Operators of large data centres fill modular switch chassis with optical links and add capacity while the network runs. They need a line card with thirty-six 100G QSFP28 ports that one technician can change from the cold aisle, without tools and with the chassis powered. We need 4,000 a year.

The chassis is fixed. Slots repeat every 43.5 mm and are 430.5 mm wide inside. Side guides carry an edge 3 mm thick and 417 mm across, its underside 3 mm above the slot's floor. The card plugs straight into fabric modules in upright bays 64 mm apart. It uses four of the six, with 72-pair connectors of 74 N each that mate 435 mm behind the port face. Two 5 mm guide sockets stand 133 mm left and 123 mm right of the middle. A 12 V blade enters at the rear right.

In front, an upright flange 3 mm thick stands on each side, its inner edge 216.5 mm from the middle and its rear face 17 mm ahead of the port face. Chassis fans draw air from the port side to the rear. Inlet air is 0 to 40 °C.

| Subject | Target or limit |
|---|---|
| Ports | 36, to SFF-8663, each with a visible link light |
| Mass | 7.5 kg at most |
| Power | 900 W at most |
| Air rise at 40 l/s | 20 K at most |
| Assisted travel when plugging and unplugging | 6 mm or more |
| Force on each hand | 50 N at most |
| Pull on a locked card's handle | 100 N without release |
| Thumb force to release | 30 N at most |
| Finger room behind handles | 35 mm or more |
| Reach ahead of port face, shut | 70 mm at most |
| Guidance ahead of the fabric connectors | 3 mm or more at full fit |
| Vent openings in the face | 5 mm long at most |

**Design reasoning**

**What the slot decides**

Four connectors at 74 N need 296 N, so each hand must produce about 150 N at the chassis, the left one 162 N, as the connectors centre 21 mm left of the middle. Nobody can do that with a straight push under 50 N, so the card needs levers. The other hard limits are height and air: 43.5 mm a slot, and up to 900 W leaving through it.

**Fitting 36 ports across the face**

One row at 22 mm pitch would be 792 mm wide, so the ports stand two high in 18 cages. The pitch is tight both ways. Each window is 20.1 mm wide, which leaves a web of 1.9 mm in the 1 mm steel face. At 21 mm the web would be 0.9 mm, thinner than the sheet. At 23 mm the windows would span 411 mm and leave 8 mm a side on the 427 mm face, while a lever head takes about 15 mm of it.

Ports on both faces of a board at mid-height are the alternative. But the guides put the board low in the slot, with 3 mm under it, so everything tall goes on top.

**The board is the sliding frame**

A sheet tray could ride in the guides and carry the board. A 1 mm floor would leave 2 mm under the board, and the heat sinks' back plates with their insulating film need 2.25 mm. So the 3 mm FR4 board runs out past the rails, and its own edges slide in the guides. Folded rails of 1.2 mm galvanised steel and a rear bridge stiffen it. The bridge has windows and a perforated top for the air.

**Getting air in above the ports**

An upright strip over the windows would be 10 mm high. It has room for two rows of 2.7 mm holes, about 1,400 mm². Instead the cover slopes back at 8° for 38 mm and carries seven rows, about 800 holes and 4,600 mm². The mouth under the next card is then the narrowest place: 7 × 427 mm, or 3,000 mm². Slots under the ports and grilles between them add a little.

Four feet on the cover's rear edge stand on the cage walls and carry the push of the top gasket, which the next card squeezes from 2.4 to about 1.7 mm.

**Cooling four chips**

Four switch chips of 110 W serve nine ports each. One chip of 440 W would lose 15 K in a pad of the same size. At 110 W the pad, 34 mm square, 0.2 mm thick and of 5 W/(m K), loses 110 × 0.0002 / (5 × 0.034²) = 3.8 K.

Each sink has a 3 mm copper base and stamped copper fins, 0.3 mm thick at 2.3 mm pitch and 24.5 mm high, with about 0.25 m² of surface. At 40 W/(m² K) the fins stand 110 / (0.25 × 40) = 11 K above the air.

Four springs of 1 mm wire, wound 4.5 mm longer than fitted, press each chip with about 130 N. The screws' shoulders set that length, so tightening cannot change it. A steel plate under the board takes the reaction.

The 20 W control processor has an extruded aluminium sink under a wire clip.

**Levers that pull, push and lock**

Jackscrews would give the force, but on a thread of 0.7 mm pitch 6 mm of travel takes nearly nine turns a side. Each lever instead has a jaw round the chassis flange. Its rear finger works 13.6 mm from the pivot and the hand about 72 mm, so the last push takes the left hand 162 × 13.6 / 72 = 31 N. The 55° swing moves the card about 9 mm either way.

The arm is 6 mm thick and passes under the lower ports, its top 2.25 mm below their floors, so it does not cross a module.

A sprung pawl drops behind a step on the bracket when the lever shuts. A 100 N pull on the arm puts 100 × 72 / 6.5 = 1,110 N on the pawl. Over its 2.0 × 10.6 mm bearing face that is 52 MPa, and the 3 mm pin sees 79 MPa in double shear and, on a span of 13.2 mm, about 820 MPa in bending. The thumb button swings the pawl off the step.

**Lining up the rear**

Two 5 mm stainless pins in aluminium blocks reach 444 mm behind the face, and the connectors 435 mm. The tips lead by 9 mm and the full diameter by 6 mm. The last 3 mm tapers to 2.6 mm, so a pin finds its socket from 1.2 mm off centre.

**Ports that ground and light up**

Each cage is a shell, divider and floor of 0.25 mm stainless strip. Thin spring fingers join it to the panel around its mouth. The outermost windows run out of the panel's side, and the lever brackets close them. Clear polycarbonate pipes carry light to arrows between the two ports from 36 lamps of 3 mm, their legs soldered through the board, one 0.1 mm under each pipe; without them the arrows would stay dark.

**How the pieces are made**

- Pan, cover, rails and bridge are turret-punched and folded. At 4,000 a year they don't repay a die. Each keeps one thickness. Between punching and folding, a pass deburrs and rounds every edge within a hand's reach, since a raw one can cut whoever carries the card.
- Cage parts number 72,000 of each kind, which pays for press tools.
- Levers, brackets and buttons are zinc die castings with draft; their pin holes are reamed.
- Pawls are sintered: one height, no undercut.
- Sink bases and back plates are laser-cut. Their edges are deburred and rounded too.
- The power hood and light pipes are injection-moulded.

Connectors, chips, standoffs, dowel pins, screws and lamps are bought. The power connector is rated at 80 A.

**Order of assembly**

1. Solder the chips and port lamps, then press in the rear connectors.
2. Build each cage round its connector, light pipe and divider, and press it into the board.
3. Fit back plates, sinks, springs and shoulder screws, then the processor's sink and clip.
4. Screw on guide blocks, bridge, rails and hood.
5. Slide the pan over the cage mouths from the front and screw it down.
6. Fit the finished ejectors, then the cover, then the gaskets.

**Check against the brief**

| Target | Verdict |
|---|---|
| 36 ports, link lights | 36 drawn, 18 cages of two; each port has its own lamp and light path; fit to SFF-8663 and brightness aren't shown and need a gauge and a lit sample |
| Mass 7.5 kg | Estimated 6.7 kg; the board's copper and small parts, not modelled, must be added up; to be weighed |
| Power 900 W | Estimated 792 W, 66 A at 12 V; to be tested |
| Air rise 20 K | 792 / (1.13 × 1005 × 0.040) = 17.4 K; flow to be tested |
| Assisted travel 6 mm | Met, about 9 mm in and out |
| Hand force 50 N | Missed by a straight pull or push on a wide-open lever; 31 to 36 N on the left over the swing when the hand follows the arm, without the share of the power and management plugs and the gaskets; to be tested |
| 100 N on a locked handle | To be tested; 52 MPa on the pawl's end and 820 MPa of bending in its pin |
| Thumb force 30 N | About 2 N from the spring, plus friction; to be tested |
| Finger room 35 mm | Met, 49 mm |
| Reach 70 mm | Met, 62 mm |
| Guidance 3 mm | Met, 6 mm at full diameter |
| Vent openings 5 mm | Met; the longest, round the pan's lower bend, is about 4 mm across its corners |
| Inlet air 0 to 40 °C | Open; chips reach 40 + 17.4 + 11 + 3.8 = 72 °C before losses in the base and the chip; these and the optical modules' heat must be worked out |
| Change without tools, chassis powered | The levers need no tools; inrush control isn't in the model yet, and the contacts' order must be settled |

Weak spots remain:

- If all 40 l/s took the mouth under the next card, it would run at 13 m/s, so the pressure loss needs a test.
- The next card's back plates lie 7 mm above the fins, and air can slip through that gap; it needs a baffle.
- The far end of each sink base runs cooler than the chip's end, so the outer fins do less; the 11 K must be reworked with that spread.
- A hand that pulls or pushes straight, not along the arm's swing, can pass 50 N while the lever is more than about 24° open. The arm must be longer; its length has to be worked out together with the pawl and its pin, whose load grows with it.
- Copper pours join some resistors and through-hole pins solidly, which makes them harder to solder; those pads need thermal reliefs.
- The spring fingers under the cages are squeezed until their tips meet the cage floor, which makes them stiff; their force and any lasting set need a test.

**Short arms**

The model that follows still has them. They hold up the card's release.

design.py (build123d, millimetres) builds the pieces and their assembly, and ends with product, the parts list, where each made piece names the folder of its shop programs. Its other words: bodies: what moves as one, the first standing still; joins: how the copies of a body hold; joints: a tree, each at 0 in the pose drawn; after: joints that move first; holds_by: the pair that keeps a setting, or hand, or load; stops: copies that meet at the end of a range; followers: pushed along until they touch; springs: their two ends; cables: drawn only; order: each copy with the way it comes from, and how far; show: about six seconds of the product at work; stands: false if it is held, hung or bolted down; mounted: what a wall, door or bench holds; part_of: the larger machine; in_place: wound, tied or threaded where it sits; yearly: how many are made in a year; spec: the ratings, loads, sizes and flows of such a product; tools: tool points with their payload. Part 1 of 2:

FILE: design.py
"""36-port 100G QSFP28 line card. The port face lies at y = 0, the fabric connectors at the rear."""
from math import cos, radians, sin, tan

from build123d import *


SIDES = (1, -1)  # right, left
UP = (Align.CENTER, Align.CENTER, Align.MIN)
M3, M3_CLEAR, CLINCH_HOLE = 3, 3.4, 4.2
COLLAR_H = 1.1  # tapped collars in sheet
SINK_D, SINK_HOLE = 5.5, 4.1  # countersink for undercut flat heads
DRAFT = 0.6

# Board
BOARD_Z, BOARD_T, BOARD_HALF = 5, 3, 208.5
DECK = BOARD_Z + BOARD_T
BOARD_FRONT, BOARD_REAR, BOARD_CORNER, EDGE_STRIP = 5, 412, 425, 3.5
BAYS = [-165 + 64 * i for i in range(6)]  # one for each fabric module
BAY_W, BAY_END = 25, 435
FABRIC_X = [BAYS[i] for i in (0, 2, 3, 4)]
FABRIC_W, FABRIC_Y, FABRIC_L, FABRIC_H = 22, 400, 35, 27
POWER_AT, POWER_SIZE = (182.5, 395), (19, 28, 27)
LINK_AT, LINK_SIZE = (-192, 404), (12, 20, 17)
PEG_D, PEG_L = 2, 2.5  # locating pegs of the pressed-in connectors
PORT_PEGS, FABRIC_PEGS = [(-7, 62), (7, 62)], [(-8, 3), (8, 31)]
POWER_PEGS, LINK_PEGS = [(0, 2.5), (0, 25.5)], [(0, 2.5), (0, 17.5)]
LAMP_PLUG, SLEEVE_AT = (-194, 98), (-193.25, 100, 41.5)

# Ports: QSFP28 cage, two high, SFF-8663
PITCH, CAGES = 22, 18
CAGE_X = [PITCH * (i - (CAGES - 1) / 2) for i in range(CAGES)]
PORT_W, PORT_H, PORT_RISE, FOIL = 18.65, 8.8, 15.9, 0.25
CAGE_HALF, CAGE_H = PORT_W / 2 + FOIL, PORT_RISE + PORT_H + 2 * FOIL
MOUTH, CAGE_END = -1, 69
STOP_Y, STOP_W, STOP_H = 45.5, 10, 1.4
LATCH_Y, LATCH_L, LATCH_W, LATCH_RISE = STOP_Y - 29.9, 9.5, 4, 4
PORT_MID = [FOIL + PORT_H / 2 + PORT_RISE * i for i in (0, 1)]
DIVIDER_Z, DIVIDER_H = FOIL + PORT_H, PORT_RISE - PORT_H
DIVIDER_MID = DIVIDER_Z + DIVIDER_H / 2
TAIL_Y, TAIL_W, TAIL_L, TAIL_HOLE = [9, 23, 37, 51, 65], 1.12, 2.5, 1.05
EYE_W, EYE_Z = 0.4, (-1.6, -0.3)  # press-fit eyes, 1.25 wide when free, are drawn as squeezed in their holes
TAB_Y, TAB_W, TAB_OUT, TAB_PLAY = [20, 32], 3, 0.55, 0.05
CAGE_VENT_D, CAGE_VENT_Y = 3, [14, 26, 38, 44, 50]
NOSE_Y, NOSE_W, NOSE_L, NOSE_H = STOP_Y - 2.9, 18.2, 12.8, 5.35
CARD_Z, CARD_SLOT_W, CARD_SLOT_H, CARD_SLOT_L = FOIL + 3, 16.6, 1.2, 6.5  # slot for the QSFP module's card, placed from the port's floor
RELIEF_W, RELIEF_H, RELIEF_END = 15.4, CARD_Z - 1.9, STOP_Y + 4  # room under each nose for the QSFP module's lower shell
PORT_PIN_Y, PORT_PIN_ROW = RELIEF_END + 1, 1.2  # the connector's press-fit pins stand behind the relief
SHELF_END = NOSE_Y - 0.3
ARROW_X, ARROW_W, ARROW_H = 7.1, 2.2, 2.8
GRILLE_W, GRILLE_H, GRILLE_PITCH = 2, 0.8, (2.6, 1.6)
PIPE, PIPE_Y, LED_H = 2, 66.5, 5.3
LED_LEG, LED_HOLE = 1.25, 0.8  # the port lamps' legs, off their middle, and the holes for them
FINGER_T, FINGER_W, FINGER_PITCH, FINGER_R = 0.1, 2.2, 2.8, 0.5
FINGER_PATH = [(8, 0), (5, 0), (0.8, 0.75), (-0.8, 0.1)]  # y, and lift off the cage
FINGER_BAND = 6
FLOOR_FINGER_PATH, FLOOR_FINGER_BAND = [(4.6, 0), (3.2, 0), (0.8, 0.5), (-0.8, 0.15)], 3.6
FLOOR_TAB_Y = [2.5] + TAB_Y  # the first pair holds the floor down against its fingers

# Front pan and cover, 1 mm steel
T, R = 1, 1
HALF, PAN_Z, PAN_END, PAN_TAIL_HALF = 213.5, 2, 85, 200
FACE_HALF, NOSE_END, SEAM_Z = 196.5, 57, 23
WINDOW_W, WINDOW_H = 20.1, 26.1
WINDOW_Z = DECK + CAGE_H / 2 + 0.1
SLOT_W, SLOT_PITCH, SLOT_X, SLOTS = 2.3, 3.37, -145, 98
SLOT_ROWS = [(PAN_Z - 1, 4.1), (5.1, 6.6)]
COVER_Z, SLOPE, KNEE = 38.5, 8, 38
COVER = Plane((0, 0, COVER_Z), (1, 0, 0), (0, -sin(radians(SLOPE)), cos(radians(SLOPE))))
TOP = COVER_Z + KNEE * tan(radians(SLOPE))
LIP, LIP_TAB, LIP_TAB_W, COVER_EDGE = 6.5, 15.5, 10, 4.5
COVER_SCREWS = [(x, 10.5) for x in (-171, -97, 0, 97, 171)]
COVER_FEET, COVER_FOOT_W, COVER_FOOT_Y = [PITCH * i for i in (-6, -2, 2, 6)], 6, NOSE_END + 2  # they bear the gasket's push on the cages' walls
DIMPLE_AT, DIMPLE_D, DIMPLE_H = (205.5, 28.5), 6, 1.5
VENT_D, VENT_COLUMN, VENT_ROW, VENT_FIRST = 2.7, 3.27, 3.75, 10.3
SIDE_SCREWS = [(20, 13.5), (23, 29.5)]  # y, z in the pan and in the cover
FOOT_SCREW = (203.5, 46)
PAN_SCREWS = [(x, 78) for x in range(-154, 155, 44)]
GASKET_Y, GASKET_W, GASKET_H = 45, 10, 2.4  # squeezed to 1.7 by the neighbouring card and the slot's walls
LAMP_X, LAMP_Z, LAMP_HOLE = -202.5, (29.7, 24.7), 3.1

# Rails and rear bridge, 1.2 mm steel
WALL, WALL_R = 1.2, 1.2
RAIL_X, RAIL_Y, RAIL_Z, RAIL_HEM, HEM_END = 203, (74, 403), (11, 37), 8, 364
RAIL_FEET, RAIL_FOOT_W, RAIL_FOOT_L, RAIL_FOOT_X = [110, 214, 318], 10, 13, 194.5
RAIL_HOLES, RAIL_HOLE_D, RAIL_HOLE_Z = [148, 228, 308], 5, 23
TAIL_SCREW, HOOD_SCREW, END_SCREW = (88, 22), (371, 24), (396, 24)  # y, z
BRIDGE_Y, BRIDGE_Z, BRIDGE_TOP, BRIDGE_SOLE = 376, (13, 40.5), 406, 396
BRIDGE_HALF = RAIL_X - WALL
LEG_W, SILL, END_FLANGE_Y, END_FLANGE_Z = 22.5, 19.5, 384, 18
LEG_HALF, END_LEG = 198, 8.5
GUIDE_X, GUIDE_Y, BLOCK_W, BLOCK_H, BLOCK_L = (-133, 123), 385, 8, 10, 26
GUIDE_D, GUIDE_L = 5, 33
GUIDE_HOLE, GUIDE_SEAT = 4.95, 10  # the pin's knurled tail is pressed in
BLOCK_SCREWS = (4, 12)
BRIDGE_SCREWS = [(x, 390.5) for x in [g + 12.5 * s for g in GUIDE_X for s in SIDES] + [b + 32 for b in BAYS[1:4]]]
ACCESS_D, MESH_D, MESH_COLUMN, MESH_ROW = 7.5, 3, 3.7, 4.3
HOOD_T, HOOD_TOP_SCREW = 1.5, (182, 384)

# Main heat sinks
SINKS = [(-64, 225, 0), (93.3, 225, 0), (-95.2, 129, 180), (60.5, 129, 180)]  # x, y, turn
CHIP_OFF, CHIP, CHIP_H, PAD, PAD_T = 10.35, 47.5, 3.3, 34, 0.2
BASE_Z, BASE_T = DECK + CHIP_H + PAD_T, 3
FIN_T, FIN_PITCH, FIN_H, FIN_R, FINS = 0.3, 2.3, 24.5, 2, 67
CORE_L, WING_L, BAND_W, BAND_PITCH = 54, 15, 6, 12
WINGS = {"Wide": (26, 24), "Medium": (2, 17), "Narrow": (57, 7)}  # first fin, count
SINK_W = FIN_PITCH * (FINS - 1) + FIN_T
SINK_SCREWS = [(CHIP_OFF + 35.65 * a, 35 * b) for a in SIDES for b in SIDES]
SHOULDER_D, SHOULDER_L, SHOULDER_CLEAR = 4, 18, 4.5
BACK_T, BACK_RIM, BACK_WINDOW, FILM_T, BACK_POST = 2, 6.5, 40, 0.25, 6
BACK_Z = BOARD_Z - FILM_T - BACK_T
LOAD_SPRING = {"wire": 1, "outer": 7.2, "fitted": BACK_Z + BACK_POST + SHOULDER_L - BASE_Z - BASE_T}

# Processor sink
CPU_AT, CPU, CPU_H, CPU_PAD = (-163, 318), 31, 2.8, 26  # chip
COOLER_L, COOLER_H, COOLER_BASE, COOLER_FIN, COOLER_PITCH, COOLER_FINS, COOLER_CUT = 38, 27, 4, 0.9, 2.8, 16, 2
COOLER_Z, COOLER_W = DECK + CPU_H + PAD_T, COOLER_PITCH * (COOLER_FINS - 1) + COOLER_FIN
CLIP_D, CLIP_R, CLIP_Y, CLIP_REACH, CLIP_DROP, CLIP_HOOK, CLIP_SEAT = 1.4, 2, 20.35, 20, 8.7, 5, 8
CLIP_KINK, CLIP_RISE = 5, 5  # along each arm, and degrees up from there
CLIP_Z = COOLER_Z + CLIP_SEAT + CLIP_D / 2
ANCHOR_D, ANCHOR_SPAN = 1, 5
ANCHORS = [(CPU_AT[0] + s * CLIP_REACH, CPU_AT[1] + s * (CLIP_Y + CLIP_HOOK - 1.5)) for s in SIDES]

# Ejectors: plan sizes are those of the right one, from its pivot
PIVOT, SWING = (205, -13), 55
PIVOT_D, PAWL_PIN_D, BUTTON_PIN_D, PIN_L = 4, 3, 2, 16
PIVOT_HOLE, PAWL_HOLE, BUTTON_HOLE = 3.96, 2.97, 1.98  # reamed in the lever to grip the pins
MID, HEAD_H, POCKET_H, TONGUE_H, PAWL_H = 13, 17, 11.6, 11.2, 10.6
HEAD_Z, ARM_T, ARM_REACH, ARM_FRONT, ARM_BEND = MID - HEAD_H / 2, 6, 77, -49, 16
HEAD_IN, HEAD_OUT, HEAD_BLEND, POCKET_IN, POCKET_FRONT = -6.3, 11, 1.3, -4.5, -37.3
HEAD_WINDOWS, HEAD_STOP, HEAD_REAR = [(-18.8, -9.8), (-5, -2)], 4, 6.3
BUTTON_AT, BUTTON_SWING = (5, -29), 12
PAWL_AT, PAWL_SWING, PAWL_SEAT = (1.5, -17), 10.8, (0.8, -22)
PAWL_PAD, PAWL_DEPTH = 0.6, 15.3  # the pawl's pin ends in a pad under the head's roof, which stays whole over the drill's point
PAWL_SPRING = {"wire": 0.4, "outer": 3.4, "fitted": PAWL_SEAT[0] - POCKET_IN}
BRACKET_IN, BRACKET_OUT, BRACKET_WALL, BRACKET_SIDE, SKIRT_Y = FACE_HALF + 0.6, HALF - T, 2.5, 4.8, 0.1
TAIL_END, TAIL_T, TAIL_TOP, FOOT_T = 96, 4.3, {1: 41, -1: 30}, 2


def section(plane, points, t, r):
    """A sheet's section about its middle line, with inside radius r."""
    with BuildSketch(plane) as sketch:
        with BuildLine():
            FilletPolyline(*points, radius=r + t / 2)
        trace(line_width=t)
    return sketch.sketch


def block(x, y, z, mode=Mode.ADD):
    """A box between two values on each axis."""
    with Locations((sum(x) / 2, sum(y) / 2, sum(z) / 2)):
        Box(abs(x[1] - x[0]), abs(y[1] - y[0]), abs(z[1] - z[0]), mode=mode)


def bore(at, along, d, depth, mode=Mode.SUBTRACT):
    with Locations(Plane(at, z_dir=along)):
        Cylinder(d / 2, depth, align=UP, mode=mode)


def collar(at, inward, t):
    """A drawn collar, tapped M3, behind a sheet's outer face."""
    bore(at, inward, M3 + t, t + COLLAR_H, Mode.ADD)
    bore(at, inward, M3, t + COLLAR_H)


def countersink(at, inward):
    bore(at, inward, SINK_HOLE, T)
    with Locations(Plane(at, z_dir=inward)):
        Cone(SINK_D / 2, SINK_HOLE / 2, (SINK_D - SINK_HOLE) / 2, align=UP, mode=Mode.SUBTRACT)


def perforate(plane, centres, d, t):
    hole = Solid.make_cylinder(d / 2, t + 1, Plane.XY.offset(-t - 0.5))
    add(Compound([hole.moved(plane.location * Pos(c)) for c in centres]), mode=Mode.SUBTRACT)


def drafted(face, z, to):
    """A plan shape that leaves the parting level z with draft."""
    prism, parting = Solid.extrude(Pos(0, 0, z) * face, (0, 0, to - z)), Plane((0, 0, z), z_dir=(0, 0, to - z))
    add(prism.draft(prism.faces() - prism.faces().filter_by(Plane.XY), parting, DRAFT))


def on_cover(x, y, below=0):
    return COVER.from_local_coords((x, y, -below))


def turned(profile):
    with BuildPart() as part:
        with BuildSketch(Plane.XZ):
            Polygon(*profile, align=None)
        revolve(axis=Axis.Z)
    return part.part


def cover_vents():
    holes = [(VENT_COLUMN * i, VENT_FIRST + VENT_ROW * (k + (i + 1) % 2 / 2)) for i in range(-60, 61) for k in range(7)]
    return [(x, y) for x, y in holes if y < KNEE - 3 and (y > 15 or abs(x) < 182)
            and all(abs(x - sx) > 6.5 or y > 15.5 for sx, _ in COVER_SCREWS)]


def bridge_mesh():
    holes = [(MESH_COLUMN * i, BRIDGE_Y + 6.4 + MESH_ROW * (k + i % 2 / 2)) for i in range(-50, 46) for k in range(6 - i % 2)]
    holes = [(x, y) for x, y in holes if y < BRIDGE_TOP - 2.7]
    return [(x, y) for x, y in holes if all((x - a) ** 2 + (y - b) ** 2 > 6.5 ** 2 for a, b in BRIDGE_SCREWS)]


def bridge_windows():
    edges = [-LEG_HALF + END_LEG] + [x + s * LEG_W / 2 for x in BAYS for s in (-1, 1)] + [LEG_HALF - END_LEG]
    return list(zip(edges[::2], edges[1::2]))


def on_sinks(x=0, y=0, z=0):
    return [Pos(sx, sy, z) * Rot(0, 0, turn) * Pos(x, y) for sx, sy, turn in SINKS]


def sink_screws(z=0):
    return [on_sinks(x, y, z)[i] for i in range(len(SINKS)) for x, y in SINK_SCREWS]


PAN_POSTS = PAN_SCREWS + [(s * FOOT_SCREW[0], FOOT_SCREW[1]) for s in SIDES]
UNDER_SCREWS = [(s * RAIL_FOOT_X, y) for s in SIDES for y in RAIL_FEET]
GUIDE_SCREWS = [(x, GUIDE_Y + y) for x in GUIDE_X for y in BLOCK_SCREWS]


def board_outline():
    tabs = [p for x in BAYS[::-1] for p in ((x + BAY_W / 2, BOARD_REAR), (x + BAY_W / 2, BAY_END), (x - BAY_W / 2, BAY_END), (x - BAY_W / 2, BOARD_REAR))]
    tabs[0], tabs[-1] = (tabs[0][0], BOARD_CORNER), (tabs[-1][0], BOARD_CORNER)
    return [(-BOARD_HALF, BOARD_FRONT), (BOARD_HALF, BOARD_FRONT), (BOARD_HALF, BOARD_CORNER), *tabs, (-BOARD_HALF, BOARD_CORNER)]


def board_holes():
    pegs = [(x + a, b) for x in CAGE_X for a, b in PORT_PEGS] + [(x + a, FABRIC_Y + b) for x in FABRIC_X for a, b in FABRIC_PEGS]
    pegs += [(x + a, y + b) for (x, y), pair in ((POWER_AT, POWER_PEGS), (LINK_AT, LINK_PEGS)) for a, b in pair]
    return {3.2: PAN_POSTS + UNDER_SCREWS + GUIDE_SCREWS, CLINCH_HOLE: BRIDGE_SCREWS, PEG_D: pegs,
            SHOULDER_CLEAR: [(p.position.X, p.position.Y) for p in sink_screws()],
            ANCHOR_D + 0.1: [(x + s * ANCHOR_SPAN / 2, y) for x, y in ANCHORS for s in SIDES],
            LED_HOLE: [(x + s * ARROW_X, PIPE_Y + leg * LED_LEG) for x in CAGE_X for s in SIDES for leg in SIDES],
            TAIL_HOLE: [(x + s * (CAGE_HALF - FOIL / 2), y) for x in CAGE_X for s in SIDES for y in TAIL_Y]}


def make_main_board():
    with BuildPart() as part:
        with BuildSketch() as outline:
            Polygon(*board_outline(), align=None)
            fillet(outline.vertices(), 1)
        extrude(amount=BOARD_T)
        for d, centres in board_holes().items():
            perforate(Plane.XY.offset(BOARD_T), centres, d, BOARD_T)
    return part.part


def make_front_pan():
    floor, lip = PAN_Z + T / 2, on_cover(0, LIP_TAB, 1.5 * T)
    corner = lip.Z - (lip.Y - T / 2) * tan(radians(SLOPE))
    with BuildPart() as part:
        extrude(section(Plane.YZ, [(NOSE_END, floor), (T / 2, floor), (T / 2, corner), (lip.Y, lip.Z)], T, R), amount=FACE_HALF, both=True)
        with BuildSketch(COVER):
            Rectangle(2 * HALF, 2 * LIP_TAB + 2)
            Rectangle(2 * HALF, 2 * LIP, mode=Mode.SUBTRACT)
            with Locations(*COVER_SCREWS):
                Rectangle(LIP_TAB_W, LIP_TAB, mode=Mode.SUBTRACT)
        extrude(amount=-3 * T, mode=Mode.SUBTRACT)
        side = HALF - T / 2
        tray = section(Plane.XZ.offset(-NOSE_END), [(-side, SEAM_Z - 0.3), (-side, floor), (side, floor), (side, SEAM_Z - 0.3)], T, R)
        extrude(tray, amount=NOSE_END - T - R, dir=(0, -1, 0))
        block((-PAN_TAIL_HALF, PAN_TAIL_HALF), (NOSE_END, PAN_END), (PAN_Z, PAN_Z + T))
        with BuildSketch(Plane.XZ):
            with Locations(*[(x, WINDOW_Z) for x in CAGE_X]):
                RectangleRounded(WINDOW_W, WINDOW_H, 0.5)
        extrude(amount=-T, mode=Mode.SUBTRACT)
        for low, high in SLOT_ROWS:
            with Locations(*[(SLOT_X + SLOT_PITCH * i, 0, low) for i in range(SLOTS)]):
                Box(SLOT_W, 2 * (T + R), high - low, align=UP, mode=Mode.SUBTRACT)
        for x, y in COVER_SCREWS:
            bore(on_cover(x, y, T), -COVER.z_dir, CLINCH_HOLE, T)
        for s in SIDES:
            countersink((s * HALF, *SIDE_SCREWS[0]), (-s, 0, 0))
        perforate(Plane.XY.offset(PAN_Z + T), PAN_POSTS, CLINCH_HOLE, T)
    return part.part


def make_cover():
    side, top, front = HALF - T / 2, TOP - T / 2, on_cover(0, 0, T / 2)
    knee = KNEE + T / 2 * tan(radians(SLOPE / 2))
    with BuildPart() as part:
        extrude(section(Plane.YZ, [(front.Y, front.Z), (knee, top), (NOSE_END, top)], T, R), amount=HALF - T - R, both=True)
        for s in SIDES:
            bend = [(s * (HALF - T - R - 1), -T / 2), (s * side, -T / 2), (s * side, -25)]
            extrude(section(Plane(COVER.origin, (1, 0, 0), -COVER.y_dir), bend, T, R), amount=KNEE - 1, dir=COVER.y_dir)
            extrude(section(Plane.XZ.offset(-NOSE_END), [(x, TOP + z) for x, z in bend], T, R), amount=NOSE_END - KNEE - 3.5, dir=(0, -1, 0))
        split(bisect_by=Plane.XY.offset(SEAM_Z + 0.3))
        with Locations(COVER):
            Box(2 * FACE_HALF + 1, 2 * COVER_EDGE, 4 * T, mode=Mode.SUBTRACT)
        for s in SIDES:
            for below, mode in ((T, Mode.ADD), (0, Mode.SUBTRACT)):
                with Locations(Plane(on_cover(s * DIMPLE_AT[0], DIMPLE_AT[1], below), z_dir=-COVER.z_dir)):
                    Cone(DIMPLE_D / 2 + DIMPLE_H, DIMPLE_D / 2, DIMPLE_H, align=UP, mode=mode)
            bore(on_cover(s * DIMPLE_AT[0], DIMPLE_AT[1]), -COVER.z_dir, M3_CLEAR, T + DIMPLE_H)
            countersink((s * HALF, *SIDE_SCREWS[1]), (-s, 0, 0))
        for x, y in COVER_SCREWS:
            countersink(on_cover(x, y), -COVER.z_dir)
        foot = [(NOSE_END, top), (COVER_FOOT_Y, top), (COVER_FOOT_Y, DECK + CAGE_H)]
        for x in COVER_FEET:
            extrude(section(Plane.YZ.offset(x), foot, T, R), amount=COVER_FOOT_W / 2, both=True)
        perforate(COVER, cover_vents(), VENT_D, T)
    return part.part


def gasket_section():
    half = GASKET_W / 2
    return [(-half, 0), (half, 0), (half, GASKET_H / 2), (half - 2.5, GASKET_H), (2.5 - half, GASKET_H), (-half, GASKET_H / 2)]


def make_gasket(length):
    with BuildPart() as part:
        with BuildSketch(Plane.YZ):
            Polygon(*gasket_section(), align=None)
        extrude(amount=length / 2, both=True)
    return part.part


TOP_GASKET_L, SIDE_GASKET_L = 2 * HALF, 41


def make_rail(side):
    web, top = RAIL_X - WALL / 2, RAIL_Z[1] - WALL - WALL_R
    turn = WALL_R + WALL / 2
    with BuildPart() as part:
        block((RAIL_X - WALL, RAIL_X), RAIL_Y, (RAIL_Z[0], top))
        with BuildSketch(Plane.XZ.offset(-RAIL_Y[0])):
            with BuildLine():
                ThreePointArc((web, top), (web - turn, top + turn), (web - 2 * turn, top))
                Line((web - 2 * turn, top), (web - 2 * turn, RAIL_Z[1] - RAIL_HEM))
            trace(line_width=WALL)
        extrude(amount=RAIL_Y[0] - HEM_END)
        for y in RAIL_FEET:
            foot = [(web, RAIL_Z[0] + 1), (web, DECK + WALL / 2), (RAIL_X - RAIL_FOOT_L, DECK + WALL / 2)]
            extrude(section(Plane.XZ.offset(-y), foot, WALL, WALL_R), amount=RAIL_FOOT_W / 2, both=True)
            collar((RAIL_FOOT_X, y, DECK), (0, 0, 1), WALL)
        for y in RAIL_HOLES:
            bore((RAIL_X, y, RAIL_HOLE_Z), (-1, 0, 0), RAIL_HOLE_D, WALL)
        for at in [TAIL_SCREW] + [HOOD_SCREW] * (side > 0):
            collar((RAIL_X, *at), (-1, 0, 0), WALL)
        bore((RAIL_X, *END_SCREW), (-1, 0, 0), M3_CLEAR, WALL)
    return part.part if side > 0 else mirror(part.part, Plane.YZ)


def sole_notches():
    return [(x - BLOCK_W / 2 - 1, x + BLOCK_W / 2 + 1) for x in GUIDE_X] + [(POWER_AT[0] - 13, LEG_HALF + 1)]

def make_bridge():
    wall, low, high, end = BRIDGE_Y + WALL / 2, BRIDGE_Z[0] + WALL / 2, BRIDGE_Z[1] - WALL / 2, BRIDGE_HALF - WALL / 2
    with BuildPart() as part:
        extrude(section(Plane.YZ, [(BRIDGE_SOLE, low), (wall, low), (wall, high), (BRIDGE_TOP, high)], WALL, WALL_R), amount=LEG_HALF, both=True)
        ends = section(Plane.XZ.offset(-BRIDGE_TOP), [(-end, END_FLANGE_Z), (-end, high), (end, high), (end, END_FLANGE_Z)], WALL, WALL_R)
        extrude(ends, amount=BRIDGE_TOP - END_FLANGE_Y, dir=(0, -1, 0))
        with BuildSketch(Plane.XZ.offset(-BRIDGE_Y)) as windows:
            for left, right in bridge_windows():
                with Locations(((left + right) / 2, SILL + 15)):
                    RectangleRounded(right - left, 30, 1.5)
        extrude(amount=-WALL - WALL_R, mode=Mode.SUBTRACT)
        for span in sole_notches():
            block(span, (GUIDE_Y - 1, BRIDGE_SOLE), (BRIDGE_Z[0], BRIDGE_Z[0] + WALL), Mode.SUBTRACT)
        for s in SIDES:
            collar((s * BRIDGE_HALF, *END_SCREW), (-s, 0, 0), WALL)
        collar((*HOOD_TOP_SCREW, BRIDGE_Z[1]), (0, 0, -1), WALL)
        perforate(Plane.XY.offset(BRIDGE_Z[0] + WALL), BRIDGE_SCREWS, M3_CLEAR, WALL)
        perforate(Plane.XY.offset(BRIDGE_Z[1]), BRIDGE_SCREWS, ACCESS_D, WALL)
        perforate(Plane.XY.offset(BRIDGE_Z[1]), bridge_mesh(), MESH_D, WALL)
    return part.part


HOOD_X, HOOD_Y, HOOD_STEP, HOOD_FOOT = (172.5, 209.5), (361.5, 420), 389, 11
HOOD_WINDOW = (202.5, 207), (396, 416)


def hood_moulding():
    (left, right), (front, rear), under = HOOD_X, HOOD_Y, BRIDGE_Z[1]
    inner, rib = RAIL_X, RAIL_X + 4.2
    with BuildPart() as part:
        with BuildSketch(Plane.XY.offset(under)):
            Polygon((left, 375), (184, 375), (198, front), (rib, front), (rib, HOOD_STEP), (right, HOOD_STEP), (right, rear),
                    (left + 3, rear), (left + 3, rear - 5), (left, rear - 5), align=None)
        extrude(amount=HOOD_T)
        with BuildSketch(mode=Mode.PRIVATE) as wall:
            Polygon((inner, front), (rib, front), (rib, front + 2), (inner + 2, front + 2), (inner + 2, HOOD_STEP), (right, HOOD_STEP),
                    (right, rear), (right - 2, rear), (right - 2, HOOD_STEP + 2), (inner, HOOD_STEP + 2), align=None)
        drafted(wall.face(), under, HOOD_FOOT)
        block(*HOOD_WINDOW, (under, under + HOOD_T), Mode.SUBTRACT)
        bore((*HOOD_TOP_SCREW, under), (0, 0, 1), M3_CLEAR, HOOD_T)
    return part.part


def make_power_hood():
    with BuildPart() as part:
        add(hood_moulding())
        bore((RAIL_X, *HOOD_SCREW), (1, 0, 0), M3_CLEAR, 3)
    return part.part


def make_guide_block():
    with BuildPart() as part:
        block((-BLOCK_W / 2, BLOCK_W / 2), (0, BLOCK_L), (0, BLOCK_H))
        for y in BLOCK_SCREWS:
            bore((0, y, 0), (0, 0, 1), M3, BLOCK_H)
        bore((0, BLOCK_L, BLOCK_H / 2), (0, -1, 0), GUIDE_HOLE, GUIDE_SEAT)
    return part.part


def guide_pin_profile():
    r = GUIDE_D / 2
    return [(0, -GUIDE_SEAT), (r - 0.4, -GUIDE_SEAT), (r, 1 - GUIDE_SEAT), (r, GUIDE_L - 3), (r - 1.2, GUIDE_L), (0, GUIDE_L)]


def make_guide_pin():
    return turned(guide_pin_profile())


def tail_outline(y):
    half = [(TAIL_W / 2, 0), (TAIL_W / 2, 0.7 - TAIL_L), (0.3, -TAIL_L)]
    return [(y - a, z) for a, z in half] + [(y + a, z) for a, z in half[::-1]]


def make_cage_shell():
    """Stands on the board at z = 0."""
    wall, roof, rear = CAGE_HALF - FOIL / 2, CAGE_H - FOIL / 2, CAGE_END + FOIL * 1.5
    with BuildPart() as part:
        extrude(section(Plane.XZ.offset(-MOUTH), [(-wall, 0), (-wall, roof), (wall, roof), (wall, 0)], FOIL, FOIL), amount=CAGE_END - MOUTH, dir=(0, 1, 0))
        extrude(section(Plane.YZ, [(CAGE_END - 1, roof), (rear, roof), (rear, 0.5)], FOIL, FOIL), amount=CAGE_HALF - 2 * FOIL, both=True)
        root, drop = STOP_Y + FOIL / 2, STOP_H + FOIL / 2
        block((-STOP_W / 2, STOP_W / 2), (root, root + drop), (CAGE_H - FOIL, CAGE_H), Mode.SUBTRACT)
        block((-STOP_W / 2, STOP_W / 2), (STOP_Y, STOP_Y + FOIL), (roof - drop, roof + FOIL / 2))
        for s in SIDES:
            x = (s * (CAGE_HALF - FOIL), s * CAGE_HALF)
            for y in TAIL_Y:
                with BuildSketch(Plane.YZ.offset(min(x))):
                    Polygon(*tail_outline(y), align=None)
                extrude(amount=FOIL)
                block(x, (y - EYE_W / 2, y + EYE_W / 2), EYE_Z, Mode.SUBTRACT)
            for z, tabs in ((0, FLOOR_TAB_Y), (DIVIDER_Z, TAB_Y), (DIVIDER_Z + DIVIDER_H - FOIL, TAB_Y)):
                for y in tabs:
                    block(x, (y - TAB_W / 2 - TAB_PLAY, y + TAB_W / 2 + TAB_PLAY), (z - TAB_PLAY, z + FOIL + TAB_PLAY), Mode.SUBTRACT)
            for y in CAGE_VENT_Y:
                bore((x[0], y, DIVIDER_MID), (s, 0, 0), CAGE_VENT_D, FOIL)
            for z in PORT_MID:
                block(x, (LATCH_Y - LATCH_L, LATCH_Y), (z - LATCH_W / 2, z + LATCH_W / 2), Mode.SUBTRACT)
                with Locations(Pos(s * wall, LATCH_Y - LATCH_L, z) * Rot(0, 0, s * LATCH_RISE) * Pos(0, LATCH_L / 2 - 0.01)):
                    Box(FOIL, LATCH_L + 0.02, LATCH_W)
    return part.part


def side_tabs(z, tabs=TAB_Y):
    for y in tabs:
        block((-PORT_W / 2 - TAB_OUT, PORT_W / 2 + TAB_OUT), (y - TAB_W / 2, y + TAB_W / 2), (z, z + FOIL))


def arrows():
    return [[(s * ARROW_X - ARROW_W / 2, s * ARROW_H / 2), (s * ARROW_X + ARROW_W / 2, s * ARROW_H / 2), (s * ARROW_X, -s * ARROW_H / 2)][::-s] for s in SIDES]


def make_cage_divider():
    low, high, face, stop = DIVIDER_Z + FOIL / 2, DIVIDER_Z + DIVIDER_H - FOIL / 2, MOUTH + FOIL / 2, STOP_Y + FOIL / 2
    with BuildPart() as part:
        extrude(section(Plane.YZ, [(SHELF_END, high), (face, high), (face, low), (STOP_Y - 1, low)], FOIL, FOIL), amount=PORT_W / 2, both=True)
        extrude(section(Plane.YZ, [(STOP_Y - 2, low), (stop, low), (stop, DIVIDER_Z - STOP_H)], FOIL, FOIL), amount=STOP_W / 2, both=True)
        side_tabs(low - FOIL / 2)
        side_tabs(high - FOIL / 2)
        with BuildSketch(Plane((0, MOUTH, DIVIDER_MID), (1, 0, 0), (0, -1, 0))):
            with GridLocations(*GRILLE_PITCH, 4, 2):
                Rectangle(GRILLE_W, GRILLE_H)
            for arrow in arrows():
                Polygon(*arrow, align=None)
        extrude(amount=-FOIL, mode=Mode.SUBTRACT)
    return part.part


def make_cage_floor():
    with BuildPart() as part:
        block((-PORT_W / 2, PORT_W / 2), (MOUTH, SHELF_END), (0, FOIL))
        side_tabs(0, FLOOR_TAB_Y)
    return part.part


def finger_places(count):
    return [FINGER_PITCH * (i - (count - 1) / 2) for i in range(count)]


ROOF_FINGERS, SIDE_FINGERS, BAND_DROP = 6, 8, CAGE_H - 1.5
SIDE_FINGER_Z = CAGE_H / 2 + 0.3


def make_emi_spring():
    wall, roof = CAGE_HALF + FINGER_T / 2, CAGE_H + FINGER_T / 2
    with BuildPart() as part:
        band = [(-wall, CAGE_H - BAND_DROP), (-wall, roof), (wall, roof), (wall, CAGE_H - BAND_DROP)]
        extrude(section(Plane.XZ.offset(-FINGER_BAND), band, FINGER_T, 2 * FOIL), amount=FINGER_PATH[0][0] - FINGER_BAND, dir=(0, 1, 0))
        finger = extrude(section(Plane.YZ, FINGER_PATH, FINGER_T, FINGER_R), amount=FINGER_W / 2, both=True, mode=Mode.PRIVATE)
        with Locations(*[Pos(x, 0, roof) for x in finger_places(ROOF_FINGERS)],
                       *[Pos(s * wall, 0, SIDE_FINGER_Z + z) * Rot(0, 90 * s, 0) for s in SIDES for z in finger_places(SIDE_FINGERS)]):
            add(finger)
    return part.part


def make_floor_spring():
    """Hangs under the cage's floor, ahead of the board, and bears on the window's sill."""
    places, path = finger_places(ROOF_FINGERS), [(y, -lift - FINGER_T / 2) for y, lift in FLOOR_FINGER_PATH]
    with BuildPart() as part:
        block((places[0] - FINGER_W / 2, places[-1] + FINGER_W / 2), (FLOOR_FINGER_BAND, path[0][0]), (-FINGER_T, 0))
        for x in places:
            extrude(section(Plane.YZ.offset(x), path, FINGER_T, FINGER_R), amount=FINGER_W / 2, both=True)
    return part.part


RISER_Y = (NOSE_Y + NOSE_L + 0.7, PIPE_Y - PIPE / 2 - 2)


def make_light_pipe():
    under = DIVIDER_MID - PIPE / 2
    with BuildPart() as part:
        for s in SIDES:
            with BuildSketch(Plane.YZ.offset(s * ARROW_X)):
                Polygon((MOUTH + 2 * FOIL, under), (PIPE_Y + PIPE / 2, under), (PIPE_Y + PIPE / 2, under + 0.3), (PIPE_Y - 0.7, under + PIPE),
                        (MOUTH + 2 * FOIL, under + PIPE), align=None)
            extrude(amount=PIPE / 2, both=True)
            drafted(Face.make_rect(PIPE, PIPE).moved(Pos(s * ARROW_X, PIPE_Y)), under, LED_H)
        block((-ARROW_X, ARROW_X), (RISER_Y[1], RISER_Y[1] + 1.5), (under, under + 1.5))
        block((-1, 1), (RISER_Y[1], CAGE_END), (under, under + 1.5))  # stops on the cage's rear wall
    return part.part


def pegs(places):
    for x, y in places:
        bore((x, y, 0), (0, 0, -1), PEG_D, PEG_L, Mode.ADD)


def make_port_connector():
    """Stacked QSFP28 host connector: each nose has a card slot, and is cut away under it for the module's lower shell."""
    x = (-NOSE_W / 2, NOSE_W / 2)
    with BuildPart() as part:
        block(x, RISER_Y, (0, PORT_RISE + NOSE_H))
        block(x, (NOSE_Y + NOSE_L - 1, RISER_Y[0]), (0, 1.5))
        for z in (0, PORT_RISE):
            block(x, (NOSE_Y, NOSE_Y + NOSE_L), (z, z + NOSE_H))
            block(x, (NOSE_Y + NOSE_L - 1, RISER_Y[0]), (z, z + 1.5))
            block((-CARD_SLOT_W / 2, CARD_SLOT_W / 2), (NOSE_Y, NOSE_Y + CARD_SLOT_L), [z + CARD_Z + s * CARD_SLOT_H / 2 for s in SIDES], Mode.SUBTRACT)
            block((-RELIEF_W / 2, RELIEF_W / 2), (NOSE_Y, RELIEF_END), (z, z + RELIEF_H), Mode.SUBTRACT)
        for s in SIDES:
            block((s * ARROW_X - PIPE / 2 - 0.1, s * ARROW_X + PIPE / 2 + 0.1), RISER_Y, (DIVIDER_MID - PIPE / 2, DIVIDER_MID + PIPE / 2 + 0.2), Mode.SUBTRACT)
        pegs(PORT_PEGS)
    return part.part


def make_fabric_connector():
    """Direct orthogonal receptacle of 72 pairs; its nose enters the fabric module's shroud."""
    half = FABRIC_W / 2
    with BuildPart() as part:
        block((-half, half), (0, FABRIC_L), (0, FABRIC_H - 1))
        for x in ((-half, -half + 5), (-1, 4), (half - 1, half)):
            block(x, (FABRIC_L - 12, FABRIC_L), (FABRIC_H - 1, FABRIC_H + 0.5))
        with Locations((0, 0, FABRIC_H / 2)):
            with GridLocations(1.8, 1, 11, 1):
                Box(0.5, 1.2, FABRIC_H, mode=Mode.SUBTRACT)
        with BuildSketch(Plane.YZ.offset(half)):
            Polygon((1, 23), (19, 2), (21, 2), (1, 25), align=None)
        extrude(amount=-0.5, mode=Mode.SUBTRACT)
        with BuildSketch(Plane((0, FABRIC_L, FABRIC_H / 2), (1, 0, 0), (0, -1, 0))):
            with GridLocations(1.8, 1, 11, 1):
                Rectangle(0.7, 20)
        extrude(amount=5, mode=Mode.SUBTRACT)
        pegs(FABRIC_PEGS)
    return part.part


def make_rear_socket(size, places):
    """A connector body with a funnelled slot for the chassis's blade."""
    w, length, h = size
    with BuildPart() as part:
        block((-w / 2, w / 2), (0, length), (0, h))
        block((-1.6, 1.6), (length - 12, length), (3, h - 3), Mode.SUBTRACT)
        with BuildSketch(Plane((0, length, h / 2), (1, 0, 0), (0, -1, 0))):
            Rectangle(7.2, h - 2)
        extrude(amount=2, taper=45, mode=Mode.SUBTRACT)
        pegs(places)
    return part.part


def make_power_contact():
    with BuildPart() as part:
        block((-4, 4), (-1.5, 0), (0, POWER_SIZE[2] - 3))
        fillet(part.edges().filter_by(Axis.Z).group_by(Axis.Y)[0], 1.2)
    return part.part


def make_chip(size, height):
    with BuildPart() as part:
        Box(size, size, height - 1.5, align=UP)
        Box(size - 4, size - 4, height, align=UP)
    return part.part


def make_pad(size):
    with BuildPart() as part:
        Box(size, size, PAD_T, align=UP)
    return part.part


def fin_x(i):
    return FIN_PITCH * i - SINK_W / 2


def base_outline():
    with BuildSketch() as plate:
        Rectangle(SINK_W + 0.6, CORE_L)
        left, right = fin_x(WINGS["Medium"][0]) - 0.5, fin_x(sum(WINGS["Narrow"]) - 1) + FIN_T + 0.5
        with Locations(((left + right) / 2, 0)):
            Rectangle(right - left, CORE_L + 2 * WING_L + 1)
        fillet(plate.vertices(), 1.5)
        with Locations(*SINK_SCREWS):
            Circle(SHOULDER_CLEAR / 2, mode=Mode.SUBTRACT)
    return plate.sketch


def make_sink_base():
    with BuildPart() as part:
        extrude(base_outline(), amount=BASE_T)
    return part.part


def fin_bands(length):
    """Where the top flanges lie along a fin."""
    middles = [length / 2 + BAND_PITCH * i for i in range(-2, 3)] if length == CORE_L else [3 * BAND_PITCH - CORE_L / 2]
    return [(y - BAND_W / 2, y + BAND_W / 2) for y in middles]


def make_fin_stack(count, length):
    """Zipped fins along x from 0; a wing's free end, at y = length, is rounded."""
    span = FIN_PITCH * (count - 1) + FIN_T
    with BuildPart() as part:
        with BuildSketch(Plane.YZ) as fin:
            Rectangle(length, FIN_H, align=Align.MIN)
            if length == WING_L:
                fillet(fin.vertices().group_by(Axis.Y)[-1].sort_by(Axis.X)[-1], FIN_R)
        plate = extrude(amount=FIN_T, mode=Mode.PRIVATE)
        with Locations(*[(FIN_PITCH * i, 0) for i in range(count)]):
            add(plate)
        block((0, span), (0, length), (0, FIN_T))
        for band in fin_bands(length):
            block((0, span), band, (FIN_H - FIN_T, FIN_H))
    return part.part


def wing_places(kind):
    first, count = WINGS[kind]
    z = BASE_Z + BASE_T
    rear, front = on_sinks(fin_x(first), CORE_L / 2, z), on_sinks(fin_x(first + count - 1) + FIN_T, -CORE_L / 2, z)
    return [place for a, b in zip(rear, front) for place in (a, b * Rot(0, 0, 180))]


def back_outline(hole):
    x, y = SINK_SCREWS[0][0] - CHIP_OFF, SINK_SCREWS[0][1]
    with BuildSketch() as frame:
        RectangleRounded(2 * (x + BACK_RIM), 2 * (y + BACK_RIM), 4)
        RectangleRounded(BACK_WINDOW, BACK_WINDOW, 3, mode=Mode.SUBTRACT)
        with GridLocations(2 * x, 2 * y, 2, 2):
            Circle(hole / 2, mode=Mode.SUBTRACT)
    return frame.sketch


def make_back_plate():
    with BuildPart() as part:
        extrude(back_outline(CLINCH_HOLE), amount=BACK_T)
    return part.part


def make_back_film():
    with BuildPart() as part:
        extrude(back_outline(SHOULDER_CLEAR), amount=FILM_T)
    return part.part


def make_spring(size):
    outer, inner = size["outer"] / 2, size["outer"] / 2 - size["wire"]
    return turned([(inner, 0), (outer, 0), (outer, size["fitted"]), (inner, size["fitted"])])


def cooler_section():
    with BuildSketch() as comb:
        Rectangle(COOLER_W, COOLER_BASE, align=(Align.CENTER, Align.MIN))
        Rectangle(COOLER_PITCH, CLIP_SEAT, align=(Align.CENTER, Align.MIN))
        with GridLocations(COOLER_PITCH, 1, COOLER_FINS, 1):
            Rectangle(COOLER_FIN, COOLER_H, align=(Align.CENTER, Align.MIN))
    return comb.sketch


def make_processor_sink():
    with BuildPart() as part:
        extrude(Plane.XZ * cooler_section(), amount=COOLER_L / 2, both=True)
        block((-COOLER_W, COOLER_W), (-COOLER_CUT / 2, COOLER_CUT / 2), (CLIP_SEAT + 2, COOLER_H), Mode.SUBTRACT)
    return part.part


def clip_path():
    knee = (CLIP_REACH - CLIP_KINK) * tan(radians(CLIP_RISE))
    half = [(0, CLIP_Y, 0), (CLIP_KINK, CLIP_Y, 0), (CLIP_REACH, CLIP_Y, knee), (CLIP_REACH, CLIP_Y, -CLIP_DROP), (CLIP_REACH, CLIP_Y + CLIP_HOOK + 1, -CLIP_DROP)]
    return [(-x, -y, z) for x, y, z in half[::-1]] + half


def make_wire(points, d, r):
    with BuildPart() as part:
        with BuildLine() as path:
            FilletPolyline(*points, radius=r)
        wire = path.wire()
        with BuildSketch(Plane(wire @ 0, z_dir=wire % 0)):
            Circle(d / 2)
        sweep(path=wire)
    return part.part


def make_sink_clip():
    return make_wire(clip_path(), CLIP_D, CLIP_R)


def make_anchor():
    top, half = CLIP_Z - CLIP_DROP + (CLIP_D + ANCHOR_D) / 2 - DECK, ANCHOR_SPAN / 2
    return make_wire([(-half, 0, -BOARD_T), (-half, 0, top), (half, 0, top), (half, 0, -BOARD_T)], ANCHOR_D, 1.5)


def head_outline():
    """The jaw takes a chassis flange 3 thick; a flat on its back meets the bracket's face when the lever is open."""
    corner = HEAD_REAR - HEAD_STOP
    back = [Vector(x, SKIRT_Y - PIVOT[1]).rotate(Axis.Z, -SWING) for x in (3.5, 7.5)]
    with BuildSketch() as plan:
        with BuildLine():
            RadiusArc((HEAD_IN, HEAD_STOP), (HEAD_IN + corner, HEAD_REAR), corner)
            Line((HEAD_IN + corner, HEAD_REAR), (5, HEAD_REAR))
            TangentArc((5, HEAD_REAR), back[0], tangent=(1, 0))
            Polyline(*back, (15.6, -2), (13.6, -4), (10.2, -0.6), (6.4, -8.7), (HEAD_OUT, -11.8), (HEAD_OUT, -29))
            ThreePointArc((HEAD_OUT, -29), (4.5, -39.8), (HEAD_IN, -45))
            Line((HEAD_IN, -45), (HEAD_IN, HEAD_STOP))
        make_face()
        fillet(plan.vertices().sort_by(Axis.Y)[0], 2.5)
        fillet([v for v in plan.vertices() if -12 < v.Y < 0 and v.X > 6], 0.7)
    return plan.face()


def arm_outline():
    tip, root = 4.2, (HEAD_IN + 0.4, -37)
    with BuildSketch() as plan:
        Polygon((-ARM_REACH, ARM_FRONT), (HEAD_OUT - 0.4, ARM_FRONT), (HEAD_OUT - 0.4, -31.5), (root[0], -31.5), root,
                (-ARM_REACH, ARM_FRONT + 2 * tip), align=None)
        fillet(plan.vertices().group_by(Axis.X)[-1].sort_by(Axis.Y)[0], ARM_BEND)
        fillet(plan.vertices().group_by(Axis.X)[0], tip - 0.3)
        fillet(plan.vertices().sort_by_distance(root)[0], 3)
        fillet([v for v in plan.vertices() if v.Y > -31.6], 1)
    return plan.face()

def head_pocket(reach):
    """What the side core leaves: the pocket, the opening behind the inner wall, and the two windows."""
    with BuildPart() as core:
        with BuildSketch(Plane.YZ.offset(POCKET_IN)):
            with Locations((POCKET_FRONT, MID)):
                Rectangle(12 - POCKET_FRONT, POCKET_H, align=(Align.MIN, Align.CENTER))
        extrude(amount=reach - POCKET_IN, taper=-DRAFT)
        block((HEAD_IN - 1, POCKET_IN), (HEAD_STOP, 12), (MID - POCKET_H / 2, MID + POCKET_H / 2))
        for window in HEAD_WINDOWS:
            block((HEAD_IN - 1, POCKET_IN), window, (MID - 5.2, MID + 5.2))
        bore((POCKET_IN, PAWL_SEAT[1], MID), (1, 0, 0), 2.3, 1.5)  # the spring's spigot
        block((POCKET_IN, PAWL_AT[0] + 3), (PAWL_AT[1] - 3, PAWL_AT[1] + 3), (MID + POCKET_H / 2 - PAWL_PAD, HEAD_Z + HEAD_H), Mode.SUBTRACT)
    return core.part


def head_blend():
    """The fillet at the head's foot, where it stands on the arm."""
    with BuildPart() as blend:
        with BuildSketch(Plane.XY.offset(ARM_T - 1)):
            add(head_outline())
            with Locations((0, -50)):
                Rectangle(40, 36, mode=Mode.INTERSECT)
        extrude(amount=3)
        block((-15, 15), (-52, -28), (ARM_T - 1, ARM_T))
        fillet(blend.faces().filter_by(Plane.XY).sort_by(Axis.Z)[1].inner_wires()[0].edges(), HEAD_BLEND)
        split(bisect_by=Plane.XY.offset(ARM_T + HEAD_BLEND - 0.2), keep=Keep.BOTTOM)
        with BuildSketch(Plane.XY.offset(ARM_T - 1)):
            offset(arm_outline(), -0.7)
        extrude(amount=3, taper=2, mode=Mode.INTERSECT)
    return blend.part


def lever_casting():
    with BuildPart() as part:
        drafted(arm_outline(), HEAD_Z, ARM_T)
        drafted(arm_outline(), HEAD_Z, 0)
        fillet([e for z in (0, -1) for e in part.edges().group_by(Axis.Z)[z]], 0.6)
        drafted(head_outline(), HEAD_Z, HEAD_Z + HEAD_H)
        chamfer(part.edges().group_by(Axis.Z)[-1], 0.3)
        add(head_blend())
        with BuildSketch():  # cored out from below
            offset(arm_outline(), -2)
        extrude(amount=3, taper=3, mode=Mode.SUBTRACT)
        add(head_pocket(20), mode=Mode.SUBTRACT)
    return part.part


def make_lever(side):
    with BuildPart() as part:
        add(lever_casting())
        bore((0, 0, 0), (0, 0, 1), PIVOT_HOLE, 30)
        with Locations((0, 0, HEAD_Z + HEAD_H - 0.5)):
            Cone(PIVOT_HOLE / 2, PIVOT_HOLE / 2 + 0.5, 0.5, align=UP, mode=Mode.SUBTRACT)
        bore((*BUTTON_AT, 0), (0, 0, 1), BUTTON_HOLE, 30)
        bore((*PAWL_AT, 0), (0, 0, 1), PAWL_HOLE, HEAD_Z + PAWL_DEPTH)
    return part.part if side > 0 else mirror(part.part, Plane.YZ)


def button_outline():
    with BuildSketch() as plan:
        with BuildLine():
            Polyline((3.8, -23.3), (4.1, -25.8), (2, -27), (1.3, -30.3), (-4.2, -33), (POCKET_IN, -35.5), (1.5, -33.2), (4.6, -36.2))
            ThreePointArc((4.6, -36.2), (11, -34.4), (17.5, -35.1))
            Polyline((17.5, -35.1), (17.5, -33.2), (10.8, -28.6), (10.8, -17), (9.3, -17), (8.8, -27), (7.3, -27), (5.8, -23.3))
            ThreePointArc((5.8, -23.3), (4.8, -22.3), (3.8, -23.3))
        make_face()
        fillet([v for v in plan.vertices() if v.X > 8 or -32 < v.Y < -25 or 1 < v.X < 4.7 and v.Y < -33], 0.5)
    return plan.face().moved(Pos(-BUTTON_AT[0], -BUTTON_AT[1]))


def button_casting():
    with BuildPart() as part:
        for s in SIDES:
            drafted(button_outline(), 0, s * PAWL_H / 2)
        Hole((BUTTON_PIN_D - 0.4) / 2)
    return part.part


def make_button():
    """The thumb tab. Its heel meets the head's inner wall at rest and its front wall when pressed."""
    with BuildPart() as part:
        add(button_casting())
        Hole((BUTTON_PIN_D + 0.1) / 2)
    return part.part


def pawl_outline():
    seat, at = PAWL_SEAT
    with BuildSketch() as plan:
        Polygon((5.2, -2.1), (-1, -16), (0, -19), (0, at + 1.8), (seat, at + 1.8), (seat, at - 1.8), (0, at - 1.8), (0, -24.8),
                (3.8, -24.8), (3.8, -19), (4.1, -16), (7.4, -2.8), align=None)
        with Locations(PAWL_AT):
            Circle(3.1)
            Circle((PAWL_PIN_D + 0.1) / 2, mode=Mode.SUBTRACT)
    return plan.face().moved(Pos(-PAWL_AT[0], -PAWL_AT[1]))


def make_pawl():
    with BuildPart() as part:
        extrude(pawl_outline(), amount=PAWL_H / 2, both=True)
    return part.part


def tongue_outline():
    """Its shoulder stops the shut lever; the pawl butts on its step and rides on its rim."""
    inner, hub = BRACKET_IN - PIVOT[0], POCKET_IN + 0.3
    with BuildSketch() as plan:
        with BuildLine():
            Polyline((4.8, 5.7), (4.8, 1 - PIVOT[1]), (inner, 1 - PIVOT[1]), (inner, HEAD_STOP), (hub, HEAD_STOP), (hub, 0))
            ThreePointArc((hub, 0), (0, hub), (3.95, -1.45))
            Line((3.95, -1.45), (7.1, -2.45))
            RadiusArc((7.1, -2.45), (4.8, 5.7), -7.5)
        make_face()
    return plan.face().moved(Pos(PIVOT))


def plan_face(*points):
    with BuildSketch() as plan:
        Polygon(*points, align=None)
    return plan.face()


def tongue_core():
    with BuildPart() as core:
        with BuildSketch(Plane.XY.offset(MID - TONGUE_H / 2)):
            with Locations((PIVOT[0] - 1.5, PIVOT[1] + 9.2)):
                RectangleRounded(7.5, 5.4, 1.5)
        extrude(amount=TONGUE_H - 2.5, taper=2)
    return core.part


def bracket_casting(side):
    out, wall, foot = BRACKET_OUT, BRACKET_OUT - BRACKET_SIDE, FOOT_SCREW[0] - 4
    jog, (x, y) = NOSE_END - 1, DIMPLE_AT
    post = [(wall, y + 4.6), (x - 1.5, y + 4.6), (x - 3.6, y + 2.5), (x - 3.6, y - 1.5), (x - 1.5, y - 3.6), (wall, y - 3.6)]
    body = plan_face((BRACKET_IN, 0), (out, 0), (out, jog), (RAIL_X, jog), (RAIL_X, jog - 3), (wall, jog - 3), *post, (wall, BRACKET_WALL), (BRACKET_IN, BRACKET_WALL))
    skirt = plan_face((BRACKET_IN + 0.1, SKIRT_Y), (out - R - 0.1, SKIRT_Y), (out - R - 0.1, BOARD_FRONT - 0.5), (wall + 0.1, BOARD_FRONT - 0.5),
                      (wall + 0.1, BRACKET_WALL - 0.1), (BRACKET_IN + 0.1, BRACKET_WALL - 0.1))
    with BuildPart() as part:
        drafted(body, MID, TOP - T)
        split(bisect_by=COVER.offset(-T), keep=Keep.BOTTOM)
        with Locations(COVER.location * Pos(out, 0, -T) * Rot(0, 45, 0), Pos(out, jog, TOP - T) * Rot(0, 45, 0)):  # clears the cover's bend
            Box(1.6, 2 * KNEE + 4, 1.6, mode=Mode.SUBTRACT)
        with Locations(COVER.location * Pos(x, y, -T - DIMPLE_H)):  # the dimple's seat
            Cone(4.8, 7.8, 3, align=UP, mode=Mode.SUBTRACT)
        drafted(body, MID, DECK)
        drafted(skirt, DECK, PAN_Z + T + 0.2)
        block((foot, wall + 1), (FOOT_SCREW[1] - 5, jog - 2), (DECK, DECK + FOOT_T))
        drafted(plan_face((RAIL_X, jog - 1), (RAIL_X + TAIL_T, jog - 1), (RAIL_X + TAIL_T, TAIL_END), (RAIL_X, TAIL_END)), MID, TAIL_TOP[side])
        for s in SIDES:
            drafted(tongue_outline(), MID, MID + s * TONGUE_H / 2)
        add(tongue_core(), mode=Mode.SUBTRACT)
        bore((*PIVOT, 0), (0, 0, 1), PIVOT_D - 1, 2 * MID)
    return part.part


KEY_HOLE = (90, 32)


def make_bracket(side):
    with BuildPart() as part:
        add(bracket_casting(side))
        bore((*PIVOT, 0), (0, 0, 1), PIVOT_D + 0.05, 30)
        bore((*FOOT_SCREW, DECK), (0, 0, 1), M3_CLEAR, FOOT_T)
        bore(on_cover(*DIMPLE_AT), -COVER.z_dir, M3, 9.5)
        for at in SIDE_SCREWS:
            bore((BRACKET_OUT, *at), (-1, 0, 0), M3, BRACKET_SIDE)
            with Locations(Plane((BRACKET_OUT, *at), z_dir=(-1, 0, 0))):  # clears the screw's cone
                Cone(SINK_HOLE / 2, M3 / 2, (SINK_HOLE - M3) / 2, align=UP, mode=Mode.SUBTRACT)
        for at in [TAIL_SCREW] + [KEY_HOLE] * (side > 0):
            bore((RAIL_X, *at), (1, 0, 0), M3_CLEAR, TAIL_T)
        for z in LAMP_Z * (side < 0):
            bore((-LAMP_X, 0, z), (0, 1, 0), LAMP_HOLE, BRACKET_WALL)
    return part.part if side > 0 else mirror(part.part, Plane.YZ)


def make_screw(head, length):
    """An M3 screw with a cross recess; head is its outline from the shank up to the axis."""
    with BuildPart() as part:
        add(turned([(0, -length), (1.15, -length), (M3 / 2, 0.36 - length), *head]))
        with BuildSketch(Plane.XY.offset(head[-1][1])):
            Rectangle(2.8, 0.7)
            Rectangle(0.7, 2.8)
        extrude(amount=-1.1, mode=Mode.SUBTRACT)
    return part.part


PAN_HEAD = [(1.5, 0), (2.8, 0), (2.8, 1.1), (2.4, 1.9), (1.6, 2.4), (0, 2.4)]
FLAT_HEAD = [(1.5, -0.7), (SINK_HOLE / 2, -0.7), (SINK_D / 2, 0), (0, 0)]
WAFER_HEAD = [(1.5, 0), (2.7, 0), (2.7, 0.6), (2.2, 1), (0, 1)]


def make_shoulder_screw():
    r = SHOULDER_D / 2
    with BuildPart() as part:
        add(turned([(0, -5), (M3 / 2, -5), (M3 / 2, 0), (r, 0), (r, SHOULDER_L), (4, SHOULDER_L), (4, SHOULDER_L + 3.5), (3.5, SHOULDER_L + 4), (0, SHOULDER_L + 4)]))
        with BuildSketch(Plane.XY.offset(SHOULDER_L + 4)):
            RegularPolygon(1.5, 6, major_radius=False)
        extrude(amount=-2.5, mode=Mode.SUBTRACT)
    return part.part


def make_standoff(length):
    return turned([(M3 / 2, 0), (CLINCH_HOLE / 2, 0), (CLINCH_HOLE / 2, length), (M3 / 2, length)])


SPACER_H = BRIDGE_Z[0] - DECK
